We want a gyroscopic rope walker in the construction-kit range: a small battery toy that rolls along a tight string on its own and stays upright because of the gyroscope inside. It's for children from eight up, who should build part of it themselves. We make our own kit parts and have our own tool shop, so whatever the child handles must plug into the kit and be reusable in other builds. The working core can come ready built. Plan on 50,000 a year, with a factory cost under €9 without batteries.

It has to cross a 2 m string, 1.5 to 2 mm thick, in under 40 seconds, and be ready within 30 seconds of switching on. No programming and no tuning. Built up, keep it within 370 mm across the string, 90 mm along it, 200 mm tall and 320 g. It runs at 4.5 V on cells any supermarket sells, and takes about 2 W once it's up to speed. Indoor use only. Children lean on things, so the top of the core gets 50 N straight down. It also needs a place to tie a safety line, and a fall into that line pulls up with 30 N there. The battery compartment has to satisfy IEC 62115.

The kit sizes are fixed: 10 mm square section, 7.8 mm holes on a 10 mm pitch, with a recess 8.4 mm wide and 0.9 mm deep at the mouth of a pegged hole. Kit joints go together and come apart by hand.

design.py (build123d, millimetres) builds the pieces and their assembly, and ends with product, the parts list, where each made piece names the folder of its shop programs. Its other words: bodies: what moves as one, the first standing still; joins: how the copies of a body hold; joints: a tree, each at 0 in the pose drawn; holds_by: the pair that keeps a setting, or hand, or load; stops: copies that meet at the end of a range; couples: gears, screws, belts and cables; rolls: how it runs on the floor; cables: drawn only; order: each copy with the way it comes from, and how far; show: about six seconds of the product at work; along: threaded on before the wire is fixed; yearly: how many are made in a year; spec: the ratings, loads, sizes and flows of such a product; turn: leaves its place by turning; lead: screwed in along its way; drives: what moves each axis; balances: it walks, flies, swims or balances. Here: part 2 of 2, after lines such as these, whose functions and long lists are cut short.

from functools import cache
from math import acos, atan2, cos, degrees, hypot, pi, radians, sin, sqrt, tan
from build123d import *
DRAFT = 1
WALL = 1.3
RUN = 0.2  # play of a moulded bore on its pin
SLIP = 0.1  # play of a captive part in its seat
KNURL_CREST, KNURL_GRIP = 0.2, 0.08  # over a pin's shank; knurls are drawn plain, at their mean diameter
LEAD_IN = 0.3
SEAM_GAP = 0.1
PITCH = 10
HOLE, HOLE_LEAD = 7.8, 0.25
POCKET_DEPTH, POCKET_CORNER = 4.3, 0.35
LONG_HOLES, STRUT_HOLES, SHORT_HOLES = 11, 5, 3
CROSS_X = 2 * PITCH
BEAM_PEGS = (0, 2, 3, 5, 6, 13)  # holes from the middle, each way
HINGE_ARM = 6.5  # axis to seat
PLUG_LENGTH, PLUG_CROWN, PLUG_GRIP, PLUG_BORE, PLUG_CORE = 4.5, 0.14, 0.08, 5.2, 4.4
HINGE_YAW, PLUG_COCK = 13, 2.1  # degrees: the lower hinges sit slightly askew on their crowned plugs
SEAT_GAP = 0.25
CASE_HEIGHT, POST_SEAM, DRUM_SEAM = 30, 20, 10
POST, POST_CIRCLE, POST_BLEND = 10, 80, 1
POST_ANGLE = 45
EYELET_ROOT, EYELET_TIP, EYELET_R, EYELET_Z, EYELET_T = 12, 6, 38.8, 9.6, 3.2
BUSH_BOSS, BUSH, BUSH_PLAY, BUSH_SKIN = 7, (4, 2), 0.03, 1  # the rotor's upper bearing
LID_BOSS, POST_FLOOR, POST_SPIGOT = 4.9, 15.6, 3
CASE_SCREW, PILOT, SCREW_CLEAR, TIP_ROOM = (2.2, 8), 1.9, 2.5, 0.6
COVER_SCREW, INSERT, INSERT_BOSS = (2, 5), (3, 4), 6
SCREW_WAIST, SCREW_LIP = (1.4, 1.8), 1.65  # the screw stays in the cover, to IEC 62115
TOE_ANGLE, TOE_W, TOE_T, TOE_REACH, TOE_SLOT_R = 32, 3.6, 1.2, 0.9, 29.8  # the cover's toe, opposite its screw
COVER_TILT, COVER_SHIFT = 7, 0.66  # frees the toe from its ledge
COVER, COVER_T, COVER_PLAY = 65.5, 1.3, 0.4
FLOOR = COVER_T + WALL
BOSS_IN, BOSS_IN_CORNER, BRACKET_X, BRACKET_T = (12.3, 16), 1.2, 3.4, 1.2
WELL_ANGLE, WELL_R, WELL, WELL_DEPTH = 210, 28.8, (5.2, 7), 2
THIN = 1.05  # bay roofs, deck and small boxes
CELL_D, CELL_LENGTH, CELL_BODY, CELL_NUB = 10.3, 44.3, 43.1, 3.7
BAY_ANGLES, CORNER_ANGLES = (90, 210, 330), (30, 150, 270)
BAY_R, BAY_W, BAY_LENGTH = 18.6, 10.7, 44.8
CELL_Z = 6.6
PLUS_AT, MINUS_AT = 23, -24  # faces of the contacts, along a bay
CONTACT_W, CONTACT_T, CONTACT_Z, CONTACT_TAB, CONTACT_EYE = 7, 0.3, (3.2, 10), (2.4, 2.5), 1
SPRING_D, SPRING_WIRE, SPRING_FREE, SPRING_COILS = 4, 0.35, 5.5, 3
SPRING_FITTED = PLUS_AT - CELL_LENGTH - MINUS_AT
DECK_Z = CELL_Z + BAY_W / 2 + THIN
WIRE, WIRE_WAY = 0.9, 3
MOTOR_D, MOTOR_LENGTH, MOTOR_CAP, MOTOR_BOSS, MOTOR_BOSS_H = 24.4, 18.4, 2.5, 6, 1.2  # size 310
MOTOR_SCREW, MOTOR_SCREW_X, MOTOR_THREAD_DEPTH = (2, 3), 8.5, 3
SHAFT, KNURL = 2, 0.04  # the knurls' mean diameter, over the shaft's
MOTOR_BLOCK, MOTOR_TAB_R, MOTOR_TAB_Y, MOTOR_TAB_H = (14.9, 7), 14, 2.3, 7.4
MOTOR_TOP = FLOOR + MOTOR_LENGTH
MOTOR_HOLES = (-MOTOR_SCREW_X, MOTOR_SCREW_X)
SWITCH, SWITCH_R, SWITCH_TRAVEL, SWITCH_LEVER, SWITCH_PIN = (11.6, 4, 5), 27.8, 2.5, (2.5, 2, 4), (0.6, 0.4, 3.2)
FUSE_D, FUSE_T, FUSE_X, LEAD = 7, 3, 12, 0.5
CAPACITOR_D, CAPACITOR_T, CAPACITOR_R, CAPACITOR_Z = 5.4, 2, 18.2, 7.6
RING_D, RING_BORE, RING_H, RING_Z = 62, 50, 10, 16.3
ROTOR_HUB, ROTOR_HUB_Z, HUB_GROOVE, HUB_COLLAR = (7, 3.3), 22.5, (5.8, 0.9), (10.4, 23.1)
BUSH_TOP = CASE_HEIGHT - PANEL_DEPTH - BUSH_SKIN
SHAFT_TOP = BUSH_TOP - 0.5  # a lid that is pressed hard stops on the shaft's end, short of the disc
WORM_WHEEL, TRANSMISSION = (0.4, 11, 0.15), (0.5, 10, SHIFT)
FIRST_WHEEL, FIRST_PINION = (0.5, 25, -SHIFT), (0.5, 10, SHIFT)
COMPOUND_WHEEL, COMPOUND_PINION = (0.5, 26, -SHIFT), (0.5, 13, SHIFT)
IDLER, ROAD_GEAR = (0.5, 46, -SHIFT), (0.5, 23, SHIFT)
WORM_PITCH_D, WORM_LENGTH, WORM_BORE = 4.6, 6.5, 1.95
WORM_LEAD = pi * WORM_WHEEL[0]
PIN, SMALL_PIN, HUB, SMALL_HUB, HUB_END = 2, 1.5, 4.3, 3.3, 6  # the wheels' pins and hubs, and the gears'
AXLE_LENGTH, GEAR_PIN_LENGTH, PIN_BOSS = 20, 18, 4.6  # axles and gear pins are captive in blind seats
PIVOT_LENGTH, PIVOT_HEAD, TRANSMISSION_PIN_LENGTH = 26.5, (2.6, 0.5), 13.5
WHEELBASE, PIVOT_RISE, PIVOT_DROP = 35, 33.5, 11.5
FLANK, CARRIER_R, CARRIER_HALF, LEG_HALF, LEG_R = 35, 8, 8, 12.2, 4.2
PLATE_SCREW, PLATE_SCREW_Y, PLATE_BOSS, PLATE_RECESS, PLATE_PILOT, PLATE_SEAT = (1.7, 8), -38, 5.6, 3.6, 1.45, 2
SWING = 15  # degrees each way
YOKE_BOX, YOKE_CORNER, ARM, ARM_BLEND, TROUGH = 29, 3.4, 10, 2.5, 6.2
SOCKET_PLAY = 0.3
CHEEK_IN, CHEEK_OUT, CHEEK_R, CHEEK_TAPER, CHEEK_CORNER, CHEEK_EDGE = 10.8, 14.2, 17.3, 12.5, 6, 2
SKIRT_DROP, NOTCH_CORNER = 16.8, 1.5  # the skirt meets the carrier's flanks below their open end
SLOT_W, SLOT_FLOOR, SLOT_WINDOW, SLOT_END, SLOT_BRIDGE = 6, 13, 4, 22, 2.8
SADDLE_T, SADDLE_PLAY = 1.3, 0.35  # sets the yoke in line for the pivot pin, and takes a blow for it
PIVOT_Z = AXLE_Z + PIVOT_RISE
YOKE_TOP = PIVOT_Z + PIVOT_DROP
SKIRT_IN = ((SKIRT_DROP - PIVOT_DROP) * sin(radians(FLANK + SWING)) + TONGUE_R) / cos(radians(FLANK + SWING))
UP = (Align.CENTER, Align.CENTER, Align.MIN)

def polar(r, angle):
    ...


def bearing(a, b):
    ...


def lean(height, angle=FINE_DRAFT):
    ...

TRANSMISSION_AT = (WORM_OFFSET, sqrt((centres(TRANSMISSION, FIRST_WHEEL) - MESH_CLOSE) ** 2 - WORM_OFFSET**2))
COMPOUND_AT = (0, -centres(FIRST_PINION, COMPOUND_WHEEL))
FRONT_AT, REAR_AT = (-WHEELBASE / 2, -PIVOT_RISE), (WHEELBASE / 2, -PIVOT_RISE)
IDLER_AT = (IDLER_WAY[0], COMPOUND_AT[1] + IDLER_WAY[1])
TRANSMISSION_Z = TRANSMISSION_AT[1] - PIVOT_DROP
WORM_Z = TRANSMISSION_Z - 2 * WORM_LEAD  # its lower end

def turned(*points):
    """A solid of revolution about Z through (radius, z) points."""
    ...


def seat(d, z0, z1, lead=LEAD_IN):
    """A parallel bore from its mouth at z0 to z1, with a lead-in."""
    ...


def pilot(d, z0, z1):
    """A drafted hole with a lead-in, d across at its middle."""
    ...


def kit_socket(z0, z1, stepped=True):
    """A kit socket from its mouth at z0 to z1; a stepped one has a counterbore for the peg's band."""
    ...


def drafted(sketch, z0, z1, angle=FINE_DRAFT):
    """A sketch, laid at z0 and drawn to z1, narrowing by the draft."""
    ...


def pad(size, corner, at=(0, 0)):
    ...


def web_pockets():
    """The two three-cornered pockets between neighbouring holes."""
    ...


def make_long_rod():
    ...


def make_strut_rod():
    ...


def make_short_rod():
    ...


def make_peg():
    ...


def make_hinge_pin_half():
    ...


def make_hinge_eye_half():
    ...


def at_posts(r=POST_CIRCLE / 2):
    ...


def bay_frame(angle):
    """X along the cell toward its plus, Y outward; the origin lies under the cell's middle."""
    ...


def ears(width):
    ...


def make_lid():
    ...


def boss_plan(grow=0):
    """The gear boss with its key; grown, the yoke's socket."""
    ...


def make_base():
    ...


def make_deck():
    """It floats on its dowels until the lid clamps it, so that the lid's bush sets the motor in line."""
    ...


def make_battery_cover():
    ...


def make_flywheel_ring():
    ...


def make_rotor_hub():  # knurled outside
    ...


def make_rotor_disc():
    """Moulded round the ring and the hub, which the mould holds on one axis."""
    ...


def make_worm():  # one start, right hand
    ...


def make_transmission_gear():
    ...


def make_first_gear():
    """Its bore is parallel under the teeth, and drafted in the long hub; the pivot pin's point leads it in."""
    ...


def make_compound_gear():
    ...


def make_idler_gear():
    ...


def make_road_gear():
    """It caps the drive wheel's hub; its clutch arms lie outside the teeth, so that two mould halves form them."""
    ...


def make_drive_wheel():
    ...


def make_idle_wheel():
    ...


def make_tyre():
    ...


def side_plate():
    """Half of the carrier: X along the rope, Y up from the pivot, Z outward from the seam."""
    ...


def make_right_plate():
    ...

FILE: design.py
def make_left_plate():
    with BuildPart() as plate:
        add(side_plate())
        with Locations((0, PLATE_SCREW_Y)):
            add(pilot(PLATE_PILOT, 0, CARRIER_HALF - WALL), mode=Mode.SUBTRACT)
        mirror(about=Plane.XY, mode=Mode.REPLACE)
    return plate.part


def make_yoke():
    """Its top is z = 0."""
    box, ceiling = (YOKE_BOX, YOKE_BOX), -TROUGH - WALL
    bottom, inner_hole = -PIVOT_DROP - CHEEK_R, POST_CIRCLE / 2 - PITCH
    with BuildSketch() as plan:
        Rectangle(*box)
        add(ears(ARM))
        fillet([v for v in plan.vertices() if hypot(v.X, v.Y) < YOKE_BOX], ARM_BLEND)
    with BuildSketch() as arm_pocket:
        with Locations((inner_hole, 0)):
            Rectangle(1.5 * PITCH, ARM - 2 * THIN - RUN, align=(Align.MAX, Align.CENTER))
        with Locations((inner_hole, 0)):
            Circle(HOLE / 2 + THIN, mode=Mode.SUBTRACT)
        RectangleRounded(*box, YOKE_CORNER, rotation=POST_ANGLE, mode=Mode.SUBTRACT)
        fillet([v for v in arm_pocket.vertices() if abs(v.Y) > YOKE_CORNER], POCKET_CORNER)
    with BuildPart() as cheeks:
        with BuildSketch(Plane.YZ) as side:
            with Locations((0, -PIVOT_DROP)):
                Circle(CHEEK_R)
            low = CHEEK_OUT - lean(2 * PITCH, CHEEK_TAPER)
            Polygon((-CHEEK_OUT, -PITCH), (-low, -3 * PITCH), (low, -3 * PITCH), (CHEEK_OUT, -PITCH), align=None, mode=Mode.INTERSECT)
            fillet([v for v in side.vertices() if v.Y < -PITCH - 1 and abs(v.X) > 1], CHEEK_CORNER)
        extrude(amount=YOKE_BOX, both=True)
        add(drafted(pad((2 * CHEEK_OUT, 2 * YOKE_BOX), 1), -PITCH, bottom - 1, DRAFT), mode=Mode.INTERSECT)
        faces = cheeks.faces().sort_by(Axis.X)
        fillet([e for f in (faces[0], faces[-1]) for e in f.edges() if e.center().Z < -PITCH - 1], CHEEK_EDGE)
    with BuildPart() as yoke:
        add(drafted(plan.sketch, 0, -PITCH))
        add(cheeks.part)
        # Room for the carrier; the skirt's inner edges stop its swing
        skirt = SKIRT_IN + lean(-bottom - SKIRT_DROP)
        add(drafted(pad((2 * CHEEK_IN + 2 * lean(CHEEK_R), 2 * skirt), NOTCH_CORNER), bottom, ceiling), mode=Mode.SUBTRACT)
        with BuildPart(mode=Mode.SUBTRACT):
            add(drafted(pad((2 * CHEEK_IN + 2 * lean(CHEEK_R), 2 * YOKE_BOX), 1), bottom, -SKIRT_DROP))
        # Trough and socket
        add(drafted(pad((YOKE_BOX - 2 * WALL,) * 2, YOKE_CORNER - WALL), 0, -TROUGH, DRAFT), mode=Mode.SUBTRACT)
        add(drafted(boss_plan(SOCKET_PLAY / 2 + WALL), -TROUGH, 0))
        add(drafted(boss_plan(SOCKET_PLAY / 2), 0, ceiling), mode=Mode.SUBTRACT)
        add(drafted(boss_plan(SOCKET_PLAY / 2 + LEAD_IN), 0, -2 * LEAD_IN, 45), mode=Mode.SUBTRACT)
        # Arms
        for r in (POST_CIRCLE / 2, inner_hole):
            with at_posts(r):
                add([kit_socket(0, -PITCH / 2), kit_socket(-PITCH, -PITCH / 2)], mode=Mode.SUBTRACT)
        for z0, z1 in ((0, -POCKET_DEPTH), (-PITCH, POCKET_DEPTH - PITCH)):
            with at_posts(inner_hole + PITCH / 2):
                add(drafted(web_pockets(), z0, z1), mode=Mode.SUBTRACT)
            with at_posts(0):
                add(drafted(arm_pocket.sketch, z0, z1), mode=Mode.SUBTRACT)
        # Slot, pivot hole and saddle in each cheek
        for way in (1, -1):
            with Locations(cheek_plane(way)):
                add(cheek_slot(way), mode=Mode.SUBTRACT)
            add(saddle(way))
    return yoke.part


def cheek_plane(way):
    return Plane((0, 0, 0), x_dir=(0, way, 0), z_dir=(way, 0, 0))


def saddle(way):
    r = PIN_BOSS / 2 + SADDLE_PLAY
    with BuildPart() as block:
        add(drafted(pad((2 * SADDLE_T, 2 * (r + WALL)), LEAD_IN, (way * CHEEK_IN, 0)), -TROUGH - WALL / 2, -PIVOT_DROP))
        with BuildSketch(Plane.YZ):
            with Locations((0, -PIVOT_DROP)):
                Circle(r)
                Polygon((-r - LEAD_IN, 0), (r + LEAD_IN, 0), (0, r + LEAD_IN), align=None)
        extrude(amount=YOKE_BOX, both=True, mode=Mode.SUBTRACT)
    return block.part


def slot_outline():
    with BuildSketch() as slot:
        SlotCenterPoint((0, -PITCH), (0, -SLOT_END), SLOT_W)
        with Locations((0, -PITCH)):
            Rectangle(YOKE_BOX, YOKE_BOX, align=(Align.CENTER, Align.MAX), mode=Mode.INTERSECT)
    return slot.sketch


def cheek_slot(way):
    """In a cheek's plane: a shallow slot, the window in its floor, and the pivot hole; the pin's knurl grips in the left one."""
    floor = SLOT_FLOOR
    top = -PIVOT_DROP - SLOT_BRIDGE - SLOT_WINDOW / 2
    with BuildSketch() as window:
        SlotCenterPoint((0, (top - SLOT_END) / 2), (0, -SLOT_END), SLOT_WINDOW)
    with BuildPart() as cut:
        add(drafted(slot_outline(), floor, YOKE_BOX / 2, 0))
        add(drafted(window.sketch, floor, CHEEK_IN - RUN, DRAFT))
        with Locations((0, -PIVOT_DROP)):
            add(seat(SMALL_PIN + (SLIP if way > 0 else 0), floor, CHEEK_IN - RUN, RUN))
    return cut.part


# ---------------------------------------------------------------- Contacts
def contact_outline():
    w, tab, high = CONTACT_W / 2, CONTACT_TAB[0] / 2, CONTACT_Z[1] - CONTACT_Z[0]
    side = [(w - LEAD_IN, 0), (w, 1), (w, high), (tab, high), (tab, high + CONTACT_TAB[1])]
    return side + [(-x, y) for x, y in side[::-1]]


CONTACT_EYE_Y = CONTACT_Z[1] - CONTACT_Z[0] + CONTACT_TAB[1] - CONTACT_TAB[0] / 2
CONTACT_CORNER = 0.3


def make_contact_plate():
    with BuildPart() as plate:
        with BuildSketch() as blank:
            Polygon(*contact_outline(), align=None)
            fillet(blank.vertices(), CONTACT_CORNER)
            with Locations((0, CONTACT_EYE_Y)):
                Circle(CONTACT_EYE / 2, mode=Mode.SUBTRACT)
        extrude(amount=CONTACT_T)
    return plate.part


def make_contact_spring():
    with BuildPart() as spring:
        Cylinder(SPRING_D / 2, SPRING_FITTED, align=UP)
        Cylinder(SPRING_D / 2 - SPRING_WIRE, SPRING_FITTED, align=UP, mode=Mode.SUBTRACT)
    return spring.part


# ---------------------------------------------------------------- Bought parts
def make_motor():
    """It stands on its end cap at z = 0; the terminal block points to +X."""
    with BuildPart() as motor:
        Cylinder(MOTOR_D / 2, MOTOR_LENGTH, rotation=(0, 0, 180), align=UP)
        fillet(motor.faces().sort_by(Axis.Z)[-1].edges(), 0.9)
        with Locations((0, 0, -MOTOR_BOSS_H)):
            Cylinder(MOTOR_BOSS / 2, MOTOR_LENGTH + 2 * MOTOR_BOSS_H, align=UP)
        Box(*MOTOR_BLOCK, MOTOR_CAP, align=(Align.MIN, Align.CENTER, Align.MIN))
        with Locations((MOTOR_TAB_R, MOTOR_TAB_Y), (MOTOR_TAB_R, -MOTOR_TAB_Y)):
            Box(0.4, 1.8, MOTOR_TAB_H, align=UP)
        Cylinder(SHAFT / 2 + 0.02, 3 * MOTOR_LENGTH, mode=Mode.SUBTRACT)
        with Locations(*[(x, 0, MOTOR_LENGTH) for x in MOTOR_HOLES]):
            Cylinder(MOTOR_SCREW[0] / 2, 2 * MOTOR_THREAD_DEPTH, mode=Mode.SUBTRACT)
    return motor.part


def steel_pin(d, length):
    """ISO 2338, from z = 0 to its length."""
    with BuildPart() as pin:
        Cylinder(d / 2, length, align=UP)
        chamfer(pin.edges().filter_by(GeomType.CIRCLE), d / 10)
    return pin.part


def knurled_pin(length, grip, head=None):
    """From z = 0 to its pointed end; the straight knurl at z = 0 is one diameter long, and grip over the shank."""
    r, knurl = SMALL_PIN / 2, (SMALL_PIN + grip) / 2
    start = [(0, -head[1]), (head[0] / 2, -head[1]), (head[0] / 2, 0), (knurl, 0)] if head else [(0, 0), (r - SEAM_GAP, 0), (knurl, RUN)]
    return turned(*start, (knurl, SMALL_PIN), (r, SMALL_PIN + RUN), (r, length - r), (r / 2, length), (0, length))


def make_motor_shaft():
    """It is sold with two straight knurls, for the worm and the rotor's hub; its plain tip runs in the lid's bush."""
    r, knurl, length = SHAFT / 2, (SHAFT + KNURL) / 2, SHAFT_TOP - WORM_Z
    hub, hub_top = ROTOR_HUB_Z - WORM_Z, ROTOR_HUB_Z + ROTOR_HUB[1] - WORM_Z
    return turned((0, 0), (r - RUN, 0), (knurl, RUN), (knurl, WORM_LENGTH - 1), (r, WORM_LENGTH - 1 + RUN),
                  (r, hub), (knurl, hub + RUN), (knurl, hub_top - RUN), (r, hub_top), (r, length - RUN), (r - RUN, length), (0, length))


def make_rotor_bush():
    with BuildPart() as bush:
        Cylinder(BUSH[0] / 2, BUSH[1], align=UP)
        Cylinder((SHAFT + BUSH_PLAY) / 2, BUSH[1], align=UP, mode=Mode.SUBTRACT)
        chamfer(bush.edges().filter_by(GeomType.CIRCLE), RUN)
    return bush.part


def tapping_screw(d, length):
    head, high = 1.9 * d, 0.83 * d
    return turned((0, -length), (0.09 * d, -length), (d / 2, 0.8 * d - length), (d / 2, 0), (head / 2, 0), (head / 2, 0.58 * high), (head / 3, high), (0, high))


def pan_screw(d, length):
    """ISO 7045."""
    edge, high = 0.12 * d, 0.8 * d
    return turned((0, -length), (d / 2 - edge, -length), (d / 2, edge - length), (d / 2, 0), (d, 0), (d, 0.45 * high), (0.6 * d, high), (0, high))


def make_cover_screw():
    """Its thread is run once through the cover's lip, which then lies in the waist."""
    (waist, length), r = SCREW_WAIST, COVER_SCREW[0] / 2
    with BuildPart() as screw:
        add(pan_screw(*COVER_SCREW))
        add(turned((waist / 2, 0), (2 * r, 0), (2 * r, -length), (waist / 2, -length)), mode=Mode.SUBTRACT)
    return screw.part


def make_cover_insert():
    with BuildPart() as insert:
        with BuildSketch():
            Circle(INSERT[0] / 2)
            Circle(COVER_SCREW[0] / 2, mode=Mode.SUBTRACT)
        extrude(amount=-INSERT[1])
    return insert.part


def make_cell():
    r, edge = CELL_D / 2, 0.4
    return turned((0, 0), (r - edge, 0), (r, edge), (r, CELL_BODY - edge), (r - edge, CELL_BODY), (CELL_NUB / 2, CELL_BODY), (CELL_NUB / 2, CELL_LENGTH), (0, CELL_LENGTH))


def make_switch_body():
    """Its lever face lies on z = 0, the pins point up."""
    with BuildPart() as body:
        Box(*SWITCH, align=UP)
        Box(SWITCH_LEVER[0] + SWITCH_TRAVEL + RUN / 2, SWITCH_LEVER[1] + RUN, 1, align=UP, mode=Mode.SUBTRACT)
        with Locations((0, 0, SWITCH[2])):
            with GridLocations(SWITCH_TRAVEL, 0, 3, 1):
                Box(*SWITCH_PIN, align=UP)
    return body.part


def make_switch_lever():
    with BuildPart() as lever:
        with Locations((0, 0, -SWITCH_LEVER[2])):
            Box(*SWITCH_LEVER[:2], SWITCH_LEVER[2] + 0.95, align=UP)
    return lever.part


FUSE_LEAD_Z = FLOOR + SWITCH[2] + SWITCH_PIN[2] - LEAD


def make_fuse():
    """A disc on its edge at z = 0; one lead is bent over to the switch, the other stands up."""
    high, reach = FUSE_LEAD_Z - FLOOR, FUSE_X - SWITCH_TRAVEL - SWITCH_PIN[0] / 2
    with BuildPart() as fuse:
        with Locations((0, 0, FUSE_D / 2)):
            Cylinder(FUSE_D / 2, FUSE_T, rotation=(90, 0, 0))
            with GridLocations(2 * SWITCH_TRAVEL, 0, 2, 1):
                Cylinder(LEAD / 2, high + LEAD - FUSE_D / 2, align=UP)
        with Locations(Plane.YZ.location * Pos(0, high, -reach)):
            Cylinder(LEAD / 2 - 0.01, reach - SWITCH_TRAVEL, align=UP)
        with Locations((-reach, 0, high + LEAD)):  # its end, turned down along the switch's pin and tinned
            Box(LEAD, LEAD * 1.6, SWITCH_PIN[2] - LEAD, align=(Align.MIN, Align.CENTER, Align.MAX))
    return fuse.part


def make_capacitor():
    with BuildPart() as capacitor:
        Cylinder(CAPACITOR_D / 2, CAPACITOR_T)
        with Locations(*[Plane((0, way * MOTOR_TAB_Y, 0), z_dir=(-1, 0, 0)) for way in (1, -1)]):
            Cylinder(LEAD / 2, CAPACITOR_R - MOTOR_TAB_R - 0.2, align=UP)
    return capacitor.part


# ---------------------------------------------------------------- Places
GYRO = Pos(0, 0, YOKE_TOP)
CARRIER = Pos(0, 0, PIVOT_Z) * Plane.YZ.location
CORNERS = ((-1, -1), (1, -1), (-1, 1), (1, 1))
Y, Z = Vector(0, 1, 0), Vector(0, 0, 1)


def in_mesh(phase, driver, driver_at, gear, at):
    """The angle of a gear whose teeth lie between those of its driver."""
    line = bearing(driver_at, at)
    return line + 180 + 180 / gear[1] - (phase - line) * driver[1] / gear[1]


FIRST_PHASE = in_mesh(0, TRANSMISSION, TRANSMISSION_AT, FIRST_WHEEL, (0, 0))
COMPOUND_PHASE = in_mesh(FIRST_PHASE, FIRST_PINION, (0, 0), COMPOUND_WHEEL, COMPOUND_AT)
IDLER_PHASE = in_mesh(COMPOUND_PHASE, COMPOUND_PINION, COMPOUND_AT, IDLER, IDLER_AT)
WHEEL_PHASE = in_mesh(IDLER_PHASE, IDLER, IDLER_AT, ROAD_GEAR, FRONT_AT)
WORM_PHASE = 270 - 360 * (TRANSMISSION_Z - WORM_Z) / WORM_LEAD


def on_carrier(at, phase=0, across=0):
    return CARRIER * Pos(*at, across) * Rot(0, 0, phase)


def half_at(centre, plug, face):
    return Plane(centre, x_dir=face.cross(plug), z_dir=face).location


def strut_places(sx, sy):
    """One strut, from its post up to its cross rod: the rod's place, the four hinge halves' and the ways of the strut and of its hinges' axes."""
    crown = HINGE_ARM + PLUG_LENGTH / 2
    length = STRUT_HOLES * PITCH + HINGE_ARM - PLUG_LENGTH / 2 + SEAT_GAP / 2
    post = polar(POST_CIRCLE / 2, POST_ANGLE)[0]
    level = Vector(*polar(1, sx * sy * HINGE_YAW - 90))
    upright, sideways = polar(1, sy * PLUG_COCK)
    up, axis = Z * upright + level * sideways, level * upright - Z * sideways
    low = Vector(sx * post, sy * post, YOKE_TOP + CASE_HEIGHT + SEAT_GAP - PLUG_LENGTH / 2) + up * crown
    x, y = sx * CROSS_X, sy * (SHORT_HOLES * PITCH / 2 + HINGE_ARM)
    along = Z
    for _ in range(8):
        plug = (along - axis * along.dot(axis)).normalized()
        foot = low + plug * crown
        high = Vector(x, y, foot.Z + sqrt(length**2 - (x - foot.X) ** 2 - (y - foot.Y) ** 2))
        along = (high - foot).normalized()
    face = -axis if (sx, sy) == (1, 1) else axis  # the rear right hinge is plugged in the other way round
    across = Y.cross(along).normalized()
    return {"rod": Plane(high - along * (HINGE_ARM + STRUT_HOLES * PITCH / 2), x_dir=along, z_dir=across).location,
            "low pin": half_at(low, -up, face), "low eye": half_at(low, plug, -face),
            "high pin": half_at(high, Y * -sy, across), "high eye": half_at(high, -along, -across),
            "along": along, "face": face, "across": across, "height": high.Z}


STRUTS = [strut_places(*corner) for corner in CORNERS]
BEAM_Z = STRUTS[0]["height"]
LONG = LONG_HOLES * PITCH
LOWER_X = CROSS_X + (PITCH + LONG) / 2
PEG_X = sorted({way * hole * PITCH for way in (-1, 1) for hole in BEAM_PEGS})
POSTS = [polar(POST_CIRCLE / 2, POST_ANGLE + 90 * k) for k in range(4)]
BAYS = [GYRO * bay_frame(a) for a in BAY_ANGLES]
TERMINAL_CORNER = GYRO * Rot(0, 0, CORNER_ANGLES[0])
DOWNWARD = Rot(180, 0, 0)

if __name__ == "__main__":
    long_rod, strut_rod, short_rod, peg = make_long_rod(), make_strut_rod(), make_short_rod(), make_peg()
    pin_half, eye_half, tyre = make_hinge_pin_half(), make_hinge_eye_half(), make_tyre()
    contact, spring, cell = make_contact_plate(), make_contact_spring(), make_cell()
    case_screw, motor_screw, axle = tapping_screw(*CASE_SCREW), pan_screw(*MOTOR_SCREW), steel_pin(PIN, AXLE_LENGTH)
    gear_pin, along_bay = steel_pin(SMALL_PIN, GEAR_PIN_LENGTH), Plane.YZ.location
    assembly = Compound(children=[
        CARRIER * make_left_plate(),  # Left plate-1
        CARRIER * make_right_plate(),  # Right plate-1
        on_carrier((0, PLATE_SCREW_Y), 0, PLATE_SEAT) * tapping_screw(*PLATE_SCREW),  # Plate screw-1
        *[on_carrier(at, 0, -AXLE_LENGTH / 2) * axle for at in (FRONT_AT, REAR_AT)],  # Axle
        *[on_carrier(at, 0, -GEAR_PIN_LENGTH / 2) * gear_pin for at in (COMPOUND_AT, IDLER_AT)],  # Gear pin
        on_carrier(FRONT_AT, WHEEL_PHASE) * make_drive_wheel(),  # Drive wheel-1
        on_carrier(FRONT_AT, WHEEL_PHASE) * make_road_gear(),  # Road gear-1
        on_carrier(REAR_AT) * make_idle_wheel(),  # Idle wheel-1
        *[on_carrier(at) * tyre for at in (FRONT_AT, REAR_AT)],  # Tyre
        on_carrier(IDLER_AT, IDLER_PHASE) * make_idler_gear(),  # Idler gear-1
        on_carrier(COMPOUND_AT, COMPOUND_PHASE) * make_compound_gear(),  # Compound gear-1
        on_carrier((0, 0), FIRST_PHASE) * make_first_gear(),  # First gear-1
        on_carrier((0, 0), 0, -SLOT_FLOOR) * knurled_pin(PIVOT_LENGTH, KNURL_GRIP, PIVOT_HEAD),  # Pivot pin-1
        GYRO * make_yoke(),  # Yoke-1
        GYRO * make_base(),  # Base-1
        GYRO * make_deck(),  # Deck-1
        GYRO * make_lid(),  # Lid-1
        GYRO * Pos(0, 0, BUSH_TOP - BUSH[1]) * make_rotor_bush(),  # Rotor bush-1
        GYRO * make_battery_cover(),  # Battery cover-1
        *[GYRO * Pos(*at, POST_FLOOR) * DOWNWARD * case_screw for at in POSTS],  # Case screw
        GYRO * Pos(*polar(WELL_R, WELL_ANGLE), WELL_DEPTH) * DOWNWARD * make_cover_screw(),  # Cover screw-1
        GYRO * Pos(*polar(WELL_R, WELL_ANGLE), WELL_DEPTH + THIN) * DOWNWARD * make_cover_insert(),  # Cover insert-1
        on_carrier(TRANSMISSION_AT) * make_transmission_gear(),  # Transmission gear-1
        on_carrier(TRANSMISSION_AT, 0, BOSS_IN[0] / 2 - SLIP / 2 - TRANSMISSION_PIN_LENGTH) * knurled_pin(TRANSMISSION_PIN_LENGTH, KNURL_GRIP + SLIP / 2),  # Transmission pin-1
        TERMINAL_CORNER * Pos(0, 0, FLOOR) * make_motor(),  # Motor-1
        *[TERMINAL_CORNER * Pos(x, 0, MOTOR_TOP + THIN) * motor_screw for x in MOTOR_HOLES],  # Motor screw
        GYRO * Pos(0, 0, WORM_Z) * make_motor_shaft(),  # Motor shaft-1
        GYRO * Pos(0, 0, WORM_Z) * Rot(0, 0, WORM_PHASE) * make_worm(),  # Worm-1
        GYRO * make_rotor_disc(),  # Rotor disc-1
        GYRO * Pos(0, 0, RING_Z) * make_flywheel_ring(),  # Flywheel ring-1
        GYRO * Pos(0, 0, ROTOR_HUB_Z) * make_rotor_hub(),  # Rotor hub-1
        GYRO * Pos(0, SWITCH_R, FLOOR) * make_switch_body(),  # Switch-1
        GYRO * Pos(SWITCH_TRAVEL / 2, SWITCH_R, FLOOR) * make_switch_lever(),  # Switch lever-1
        GYRO * Pos(FUSE_X, SWITCH_R, FLOOR) * make_fuse(),  # Fuse-1
        TERMINAL_CORNER * Pos(CAPACITOR_R, 0, CAPACITOR_Z) * make_capacitor(),  # Capacitor-1
        *[b * Pos(x, 0, CONTACT_Z[0]) * along_bay * contact for x in (PLUS_AT, MINUS_AT - CONTACT_T) for b in BAYS],  # Contact plate
        *[b * Pos(MINUS_AT, 0, CELL_Z) * along_bay * spring for b in BAYS],  # Contact spring
        *[b * Pos(PLUS_AT - CELL_LENGTH, 0, CELL_Z) * along_bay * cell for b in BAYS],  # Cell
        *[GYRO * Pos(*at) * peg for at in POSTS],  # Peg
        *[Pos(x, 0, BEAM_Z + PITCH / 2) * peg for x in PEG_X],  # Peg
        *[s[end] * pin_half for end in ("low pin", "high pin") for s in STRUTS],  # Hinge pin half
        *[s[end] * eye_half for end in ("low eye", "high eye") for s in STRUTS],  # Hinge eye half
        *[s["rod"] * strut_rod for s in STRUTS],  # Strut rod
        *[Pos(x, 0, BEAM_Z) * Rot(0, 0, turn) * short_rod for x, turn in ((-CROSS_X, 90), (CROSS_X, 90), (0, 0))],  # Short rod
        *[Pos(x, 0, BEAM_Z + PITCH) * long_rod for x in (-LONG, 0, LONG)],  # Long rod
        *[Pos(x, 0, BEAM_Z) * long_rod for x in (-LOWER_X, LOWER_X)],  # Long rod
    ])


def copies(name, first, last=None):
    return [f"{name}-{k}" for k in range(first, (last or first) + 1)]


def made(name, material, finish):
    return {name: {"folder": name.lower().replace(" ", "_"), "material": material, "finish": finish}}


def axle_at(at):
    return {"at": [0, at[0], PIVOT_Z + at[1]], "axis": [1, 0, 0]}


def hinge_steps(k, face):
    return {"group": f"hinge {k}", "steps": [{"put": [f"Hinge pin half-{k}"]}, {"put": [f"Hinge eye half-{k}"], "from": list(-face), "travel": 12}]}


def wire(colour, *points):
    return {"d": WIRE, "finish": f"{colour} plastic", "through": [["gyroscope", list(at), list(way)] for at, way in points]}


def lead(frame, at, way):
    """A point of a lead and its direction there, given in a frame."""
    start = (frame * Pos(*at)).position
    return start, ((frame * Pos(*at) * Pos(*way)).position - start).normalized()


TAB_Z, WIRE_Z = CONTACT_Z[0] + CONTACT_EYE_Y, DECK_Z - WIRE * 0.6
PLUS_TAB, MINUS_TAB = (PLUS_AT + CONTACT_T, 0, TAB_Z), (MINUS_AT - CONTACT_T, 0, TAB_Z)
MOTOR_LEAD_Z = FLOOR + MOTOR_TAB_H
GREY, BLUE, CLEAR_BLUE = "#6f6c70 plastic", "#1663c4 plastic", "#0088e0 clear plastic"
MOTOR = "small brushed DC motor 310, 24.4 x 18.4, double shaft 2 mm, hardened, with two knurls to 2.15, 4.5 V, 9500 rpm, stall 8 mN m at 2 A"
SLIDE_SWITCH = "slide switch SPDT, 11.6 x 4, 2.5 mm travel, lever 4, 2 A 6 V"
STRUT_NUMBERS = range(1, len(CORNERS) + 1)
UNDER_PEG = {x: "Short rod-3" if abs(x) < CROSS_X else f"Short rod-{1 + (x > 0)}" if abs(x) == CROSS_X else f"Long rod-{4 + (x > 0)}" for x in PEG_X}
BEAM_PEG_NAMES = copies("Peg", 5, 4 + len(PEG_X))

product = {
    "name": "Gyroscopic rope walker",
    "yearly": 50000,
    "balances": True,
    "pieces": {
        **made("Long rod", "ABS", GREY),
        **made("Strut rod", "ABS", GREY),
        **made("Short rod", "ABS", GREY),
        **made("Peg", "acetal (POM)", BLUE),
        **made("Hinge pin half", "PC", BLUE),
        **made("Hinge eye half", "PC", BLUE),
        **made("Lid", "PC", CLEAR_BLUE),
        **made("Base", "ABS", "#cbc4c2 plastic"),
        **made("Deck", "ABS", "#3a3a3e plastic"),
        **made("Battery cover", "ABS", "#2a9fe0 plastic"),
        **made("Rotor disc", "PA6-GF30", "#d8d820 plastic"),
        **made("Flywheel ring", "free-cutting steel 11SMnPb30", "nickel"),  # like the hub, shut in the screwed casing, out of a child's reach
        **made("Rotor hub", "brass C360", "brass"),
        **made("Worm", "acetal (POM)", "white plastic"),
        **made("Transmission gear", "PA6", "black plastic"),
        **made("First gear", "acetal (POM)", "#c8c8c8 plastic"),
        **made("Compound gear", "PA6", "black plastic"),
        **made("Idler gear", "acetal (POM)", "black plastic"),
        **made("Road gear", "PA6", "black plastic"),
        **made("Drive wheel", "acetal (POM)", "black plastic"),
        **made("Idle wheel", "acetal (POM)", "black plastic"),
        **made("Tyre", "rubber NR", "black rubber"),
        **made("Yoke", "ABS", BLUE),
        **made("Left plate", "PC", CLEAR_BLUE),
        **made("Right plate", "PC", CLEAR_BLUE),
        **made("Contact plate", "brass C260", "nickel"),
        **made("Contact spring", "spring steel", "nickel"),
        "Axle": {"bought": f"ISO2338 {PIN}x{AXLE_LENGTH}"},
        "Gear pin": {"bought": f"ISO2338 {SMALL_PIN}x{GEAR_PIN_LENGTH}"},
        "Pivot pin": {"bought": f"headed pin {SMALL_PIN} x {PIVOT_LENGTH}, hardened and polished, straight knurl {SMALL_PIN + KNURL_CREST} under the head, fitted with silicone PTFE grease",
                      "material": "steel", "finish": "steel", "grams": 0.38},
        "Transmission pin": {"bought": f"knurled pin {SMALL_PIN} x {TRANSMISSION_PIN_LENGTH}, straight knurl {SMALL_PIN + KNURL_CREST + SLIP / 2} at one end", "material": "steel", "finish": "steel", "grams": 0.19},
        "Rotor bush": {"bought": f"sintered bronze bush {SHAFT} x {BUSH[0]} x {BUSH[1]}", "material": "sintered bronze, soaked in silicone oil", "finish": "bronze", "grams": 0.12},
        "Case screw": {"bought": f"TAPPING {CASE_SCREW[0]}x{CASE_SCREW[1]}"},
        "Plate screw": {"bought": f"TAPPING {PLATE_SCREW[0]}x{PLATE_SCREW[1]}"},
        "Cover screw": {"bought": f"captive pan head screw M{COVER_SCREW[0]} x {COVER_SCREW[1]}, cross recess, waisted to {SCREW_WAIST[0]}", "material": "steel", "finish": "zinc steel", "grams": 0.22,
                        "threads": [{"male": True, "d": COVER_SCREW[0], "pitch": 0.4, "from": [0, 0, -SCREW_WAIST[1]], "to": [0, 0, -COVER_SCREW[1]]}]},
        "Cover insert": {"bought": f"INSERT M{COVER_SCREW[0]}x{INSERT[1]}"},
        "Motor screw": {"bought": f"ISO7045 M{MOTOR_SCREW[0]}x{MOTOR_SCREW[1]}"},  # ordered with a nylon locking patch
        "Cell": {"bought": "CELL AAA", "grams": 11.3},
        "Motor": {"bought": MOTOR, "material": "steel", "finish": "zinc steel", "grams": 27,
                  "threads": [{"male": False, "d": MOTOR_SCREW[0], "pitch": 0.4, "from": [x, 0, MOTOR_LENGTH], "to": [x, 0, MOTOR_LENGTH - MOTOR_THREAD_DEPTH]} for x in MOTOR_HOLES]},
        "Motor shaft": {"bought": MOTOR, "material": "steel", "finish": "steel", "grams": 0.8},
        "Switch": {"bought": SLIDE_SWITCH, "material": "zinc steel", "finish": "zinc steel", "grams": 0.5},
        "Switch lever": {"bought": SLIDE_SWITCH, "material": "pom", "finish": "black plastic", "grams": 0.05},
        "Fuse": {"bought": "resettable PTC fuse, radial, holds 0.75 A, trips at 1.3 A, 6 V", "finish": "#d9b23a plastic", "grams": 0.3},
        "Capacitor": {"bought": "ceramic disc capacitor 100 nF 50 V", "finish": "#c87830 plastic", "grams": 0.15},
    },
    "bodies": {
        "carrier": ["Left plate-1", "Right plate-1", "Plate screw-1", *copies("Axle", 1, 2), *copies("Gear pin", 1, 2)],
        "gyroscope": ["Yoke-1", "Pivot pin-1", "Base-1", "Deck-1", "Lid-1", "Rotor bush-1", "Battery cover-1", *copies("Case screw", 1, 4), "Transmission pin-1",
                      "Cover screw-1", "Cover insert-1", *copies("Motor screw", 1, 2),
                      "Motor-1", "Switch-1", "Fuse-1", "Capacitor-1", *copies("Contact plate", 1, 6), *copies("Contact spring", 1, 3), *copies("Cell", 1, 3),
                      *copies("Peg", 1, 4), *BEAM_PEG_NAMES, *copies("Hinge pin half", 1, 8), *copies("Hinge eye half", 1, 8),
                      *copies("Strut rod", 1, 4), *copies("Short rod", 1, 3), *copies("Long rod", 1, 5)],
        "rotor": ["Motor shaft-1", "Worm-1", "Rotor hub-1", "Rotor disc-1", "Flywheel ring-1"],
        "transmission": ["Transmission gear-1"],
        "first gear": ["First gear-1"],
        "compound gear": ["Compound gear-1"],
        "idler gear": ["Idler gear-1"],
        "front wheel": ["Drive wheel-1", "Road gear-1", "Tyre-1"],  # the road gear is shut in, and keyed by its clutch noses
        "rear wheel": ["Idle wheel-1", "Tyre-2"],
        "lever": ["Switch lever-1"],
    },

    "joins": [
        ["Tyre-1", "Drive wheel-1", "press"], ["Tyre-2", "Idle wheel-1", "press"],  # stretched over the rim's ridge
        ["Pivot pin-1", "Yoke-1", "press"], ["Transmission pin-1", "Base-1", "press"],
        ["Worm-1", "Motor shaft-1", "press"], ["Rotor hub-1", "Motor shaft-1", "press"], ["Rotor bush-1", "Lid-1", "press"],
        ["Rotor disc-1", "Flywheel ring-1", "overmould"], ["Rotor disc-1", "Rotor hub-1", "overmould"],
        ["Cover insert-1", "Base-1", "press"],  # its knurl is melted in
        ["Fuse-1", "Switch-1", "solder"], ["Capacitor-1", "Motor-1", "solder"],
        *[[f"Contact spring-{k}", f"Contact plate-{k + 3}", "solder"] for k in (1, 2, 3)],
        # Pegs and plugs are pushed in and pulled out by hand; their moulds must hold 0.02, finer than general moulding
        *[[peg, other, "press"] for peg in copies("Peg", 1, 4) for other in ("Base-1", "Yoke-1")],
        *[[peg, other, "press"] for peg, x in zip(BEAM_PEG_NAMES, PEG_X) for other in (UNDER_PEG[x], f"Long rod-{2 + round(x / LONG)}")],
        # A loose hinge turns stiffly on its sprung prongs; the eight have crossed axes, so in the closed frame none can turn
        *[[f"Hinge pin half-{k}", f"Hinge eye half-{k}", join] for k in range(1, 9) for join in ("snap", "press")],
        *[[f"Hinge pin half-{k}", "Lid-1", "press"] for k in STRUT_NUMBERS],
        *[[f"Hinge eye half-{k + up}", f"Strut rod-{k}", "press"] for k in STRUT_NUMBERS for up in (0, 4)],
        *[[f"Hinge pin half-{k + 4}", f"Short rod-{1 + (sx > 0)}", "press"] for k, (sx, sy) in zip(STRUT_NUMBERS, CORNERS)],
    ],
    "joints": [
        # The pivot, all pins and all teeth have silicone PTFE grease, which polycarbonate bears; the pivot then drags with 0.2 mN m
        # Nothing holds the pivot: it swings freely, and the spinning rotor keeps the gyroscope upright on it
        {"name": "pivot", "type": "hinge", "on": "carrier", "moves": "gyroscope", **axle_at((0, 0)), "range": [-SWING, SWING], "holds_by": "load"},
        {"name": "rotor", "type": "hinge", "on": "gyroscope", "moves": "rotor", "at": [0, 0, YOKE_TOP + MOTOR_TOP], "axis": [0, 0, 1]},
        {"name": "transmission", "type": "hinge", "on": "gyroscope", "moves": "transmission", **axle_at(TRANSMISSION_AT)},
        {"name": "first gear", "type": "hinge", "on": "gyroscope", "moves": "first gear", **axle_at((0, 0))},
        {"name": "compound gear", "type": "hinge", "on": "carrier", "moves": "compound gear", **axle_at(COMPOUND_AT)},
        {"name": "idler gear", "type": "hinge", "on": "carrier", "moves": "idler gear", **axle_at(IDLER_AT)},
        {"name": "front wheel", "type": "hinge", "on": "carrier", "moves": "front wheel", **axle_at(FRONT_AT)},
        {"name": "rear wheel", "type": "hinge", "on": "carrier", "moves": "rear wheel", **axle_at(REAR_AT)},
        {"name": "switch", "type": "slide", "on": "gyroscope", "moves": "lever", "at": [0, SWITCH_R, YOKE_TOP + FLOOR], "axis": [-1, 0, 0],
         "range": [0, SWITCH_TRAVEL], "holds_by": ["Switch lever-1", "Switch-1"]},
    ],
    "stops": [{"joint": "pivot", "at": way * SWING, "between": ["Yoke-1", "Right plate-1"]} for way in (-1, 1)],
    "couples": [
        {"follows": "transmission", "drive": "rotor", "ratio": 1 / WORM_WHEEL[1], "between": ["Transmission gear-1", "Worm-1"]},
        {"follows": "first gear", "drive": "transmission", "ratio": -TRANSMISSION[1] / FIRST_WHEEL[1], "between": ["First gear-1", "Transmission gear-1"]},
        # The compound gear follows the first gear's turn plus the pivot's, so a nod rolls the wheel on by a fifth of its angle
        {"follows": "compound gear", "drive": "first gear", "ratio": -FIRST_PINION[1] / COMPOUND_WHEEL[1], "between": ["Compound gear-1", "First gear-1"]},
        {"follows": "idler gear", "drive": "compound gear", "ratio": -COMPOUND_PINION[1] / IDLER[1], "between": ["Idler gear-1", "Compound gear-1"]},
        {"follows": "front wheel", "drive": "idler gear", "ratio": -IDLER[1] / ROAD_GEAR[1], "between": ["Road gear-1", "Idler gear-1"]},
    ],
    "drives": [{"joint": "rotor", "by": ["Motor-1", "Motor shaft-1"], "rated": 0.001, "peak": 0.006, "speed": 45000}],
    "rolls": {"along": [0, -1, 0], "wheels": [["front wheel", "Tyre-1"], ["rear wheel", "Tyre-2"]], "driven_by": "front wheel"},
    # One rail: 4.5 V from three AAA cells in series, 1.6 A at the start and 0.45 A running at 7500 rpm. No driver, encoder or brake.
    # Plus of the rear cell, red lead, fuse, switch (the only stop), red lead, motor with its capacitor, black lead, minus of the right cell.
    # Two blue links join the cells at the other corners.
    "cables": [
        wire("red", lead(BAYS[0], PLUS_TAB, (0, 1, 0)), lead(BAYS[0], (PLUS_AT - 2.3, 6, TAB_Z), (-1, 1, 0)),
             lead(GYRO, (FUSE_X + SWITCH_TRAVEL + LEAD / 2, SWITCH_R, FUSE_LEAD_Z + LEAD / 2), (-1, 0.3, 0))),
        wire("red", lead(GYRO, (0, SWITCH_R, FLOOR + SWITCH[2] + SWITCH_PIN[2]), (0, -1, 1)), lead(BAYS[0], (0, 3.5, WIRE_Z), (0, -1, 0)),
             lead(BAYS[0], (0, -1.5, WIRE_Z), (0, -1, 0)), lead(BAYS[0], (4, -5.9, TAB_Z), (1, -0.3, 0)),
             lead(TERMINAL_CORNER, (MOTOR_TAB_R, MOTOR_TAB_Y, MOTOR_LEAD_Z), (0, -1, -0.7))),
        wire("black", lead(BAYS[2], MINUS_TAB, (0, -1, 0)), lead(TERMINAL_CORNER, (2 * BAY_R - BAY_W - 2, 0, TAB_Z), (-1, 0, 0)),
             lead(TERMINAL_CORNER, (MOTOR_TAB_R, -MOTOR_TAB_Y, MOTOR_LEAD_Z), (-1, -0.2, -0.3))),
        *[wire("blue", lead(BAYS[k], MINUS_TAB, (-1, -0.4, 0)), lead(BAYS[k + 1], PLUS_TAB, (-1, 0.4, 0))) for k in (0, 1)],
    ],
    "order": [
        {"put": ["Left plate-1"]},
        {"put": [*copies("Axle", 1, 2), *copies("Gear pin", 1, 2)], "from": [1, 0, 0], "travel": 25},
        {"put": ["First gear-1"], "from": [1, 0, 0], "travel": 20},
        {"put": ["Compound gear-1"], "from": [1, 0, 0], "travel": 20},
        {"group": "front", "steps": [{"put": ["Drive wheel-1"]}, {"put": ["Tyre-1"], "from": [1, 0, 0], "travel": 12},
                                     {"put": ["Road gear-1"], "from": [1, 0, 0], "travel": 12}]},
        {"put": ["@front"], "from": [1, 0, 0], "travel": 20},
        {"group": "rear", "steps": [{"put": ["Idle wheel-1"]}, {"put": ["Tyre-2"], "from": [1, 0, 0], "travel": 12}]},
        {"put": ["@rear"], "from": [1, 0, 0], "travel": 20},
        {"put": ["Idler gear-1"], "from": [1, 0, 0], "travel": 20},
        {"put": ["Right plate-1"], "from": [1, 0, 0], "travel": 20},
        {"put": ["Plate screw-1"], "from": [1, 0, 0], "travel": 20},
        {"put": ["Yoke-1"], "from": [0, 0, 1], "travel": 30},
        {"put": ["Pivot pin-1"], "from": [-1, 0, 0], "travel": 30},
        {"put": copies("Peg", 1, 4), "from": [0, 0, 1], "travel": 10},
        {"group": "gyro", "steps": [
            {"put": ["Base-1"]},
            {"put": ["Cover insert-1"], "from": [0, 0, -1], "travel": 15},
            {"put": copies("Contact plate", 1, 3), "from": [0, 0, 1], "travel": 20},
            *[step for k in (1, 2, 3) for step in (
                {"group": f"minus {k}", "steps": [{"put": [f"Contact plate-{k + 3}"]},
                                                  {"put": [f"Contact spring-{k}"], "from": [*polar(1, BAY_ANGLES[k - 1] - 90), 0], "travel": 8}]},
                {"put": [f"@minus {k}"], "from": [0, 0, 1], "travel": 20})],
            {"group": "slide switch", "steps": [{"put": ["Switch-1", "Switch lever-1"]}, {"put": ["Fuse-1"], "from": [1, 0, 0], "travel": 8}]},
            {"put": ["@slide switch"], "from": [0, 0, 1], "travel": 25},
            {"group": "motor", "steps": [{"put": ["Motor-1", "Motor shaft-1"]}, {"put": ["Capacitor-1"], "from": [*polar(1, CORNER_ANGLES[0]), 0], "travel": 8}]},
            {"put": ["@motor"], "from": [0, 0, 1], "travel": 30},
            {"put": ["Transmission gear-1"], "from": [0, 0, -1], "travel": 12},
            {"put": ["Transmission pin-1"], "from": [-1, 0, 0], "travel": 40},
            # The worm is pressed on straight, the shaft's top end backed, while the transmission gear rolls with it
            {"put": ["Worm-1"], "from": [0, 0, -1], "travel": 10, "lead": WORM_LEAD, "at": [0, 0, YOKE_TOP]},
            {"put": ["Deck-1"], "from": [0, 0, 1], "travel": 25},
            {"put": copies("Motor screw", 1, 2), "from": [0, 0, 1], "travel": 10},
            # The flywheel is balanced to G6.3 by spot drilling the ring's bare top face; the spots differ from one to the next
            {"group": "flywheel", "steps": [{"put": ["Flywheel ring-1", "Rotor hub-1"]}, {"put": ["Rotor disc-1"], "from": [0, 0, -1], "travel": 15}]},
            {"put": ["@flywheel"], "from": [0, 0, 1], "travel": 20},
            {"group": "lid", "steps": [{"put": ["Lid-1"]}, {"put": ["Rotor bush-1"], "from": [0, 0, -1], "travel": 20}]},
            {"put": ["@lid"], "from": [0, 0, 1], "travel": 25},
            {"put": copies("Case screw", 1, 4), "from": [0, 0, -1], "travel": 30},
            {"put": copies("Cell", 1, 3), "from": [0, 0, -1], "travel": 25},
            {"group": "cover", "steps": [{"put": ["Battery cover-1"]}, {"put": ["Cover screw-1"], "from": [0, 0, -1], "travel": 20}]},
            # The toe is tucked in with the cover ajar, and the screw draws the cover shut
            {"put": ["@cover"], "path": [[*polar(-COVER_SHIFT, TOE_ANGLE), 0], [0, 0, -15]],
             "turn": {"at": [*polar(COVER / 2, TOE_ANGLE), YOKE_TOP + COVER_T], "axis": [*polar(1, TOE_ANGLE - 90), 0], "angle": COVER_TILT}}]},
        {"put": ["@gyro"], "from": [0, 0, 1], "travel": 20},
        {"group": "frame", "steps": [
            {"put": ["Long rod-2"]},
            {"put": [peg for peg, x in zip(BEAM_PEG_NAMES, PEG_X) if abs(x) < LONG / 2], "from": [0, 0, -1], "travel": 10},
            *[{"put": [rod_name], "from": [0, 0, -1], "travel": 10} for rod_name in ("Short rod-3", "Short rod-1", "Short rod-2", "Long rod-4", "Long rod-5")],
            {"put": [peg for peg, x in zip(BEAM_PEG_NAMES, PEG_X) if abs(x) > LONG / 2], "from": [0, 0, 1], "travel": 10},
            {"put": ["Long rod-1", "Long rod-3"], "from": [0, 0, 1], "travel": 10},
            *[step for k, s, (sx, sy) in zip(STRUT_NUMBERS, STRUTS, CORNERS) for step in (
                hinge_steps(k + 4, s["across"]), {"put": [f"@hinge {k + 4}"], "from": [0, sy, 0], "travel": 10},
                {"put": [f"Strut rod-{k}"], "from": list(-s["along"]), "travel": 10},
                hinge_steps(k, s["face"]), {"put": [f"@hinge {k}"], "from": list(-s["along"]), "travel": 10})]]},
        {"put": ["@frame"], "from": [0, 0, 1], "travel": 10},
    ],
    "show": [
        {"move": {"rotor": 7200}, "seconds": 1},
        {"move": {"rotor": 21600, "pivot": 10}, "seconds": 1.2, "steady": True},
        {"move": {"rotor": 43200, "pivot": -10}, "seconds": 1.8, "steady": True},
        {"move": {"rotor": 60480, "pivot": 4}, "seconds": 1.4, "steady": True},
        {"move": {"rotor": 69120, "pivot": 0, "switch": SWITCH_TRAVEL}, "seconds": 0.8},
    ],
    "spec": {"size": [3 * LONG, None, None], "grams": 291, "volts": 4.5, "watts": 2,
             "loads": [{"on": "Lid-1", "newtons": 50, "way": [0, 0, -1]},  # a hand leans on it
                       {"on": "Base-1", "newtons": 30, "way": [0, 0, 1], "at": [0, EYELET_R, YOKE_TOP + EYELET_Z - EYELET_T / 2]}]},  # it falls into its leash
}
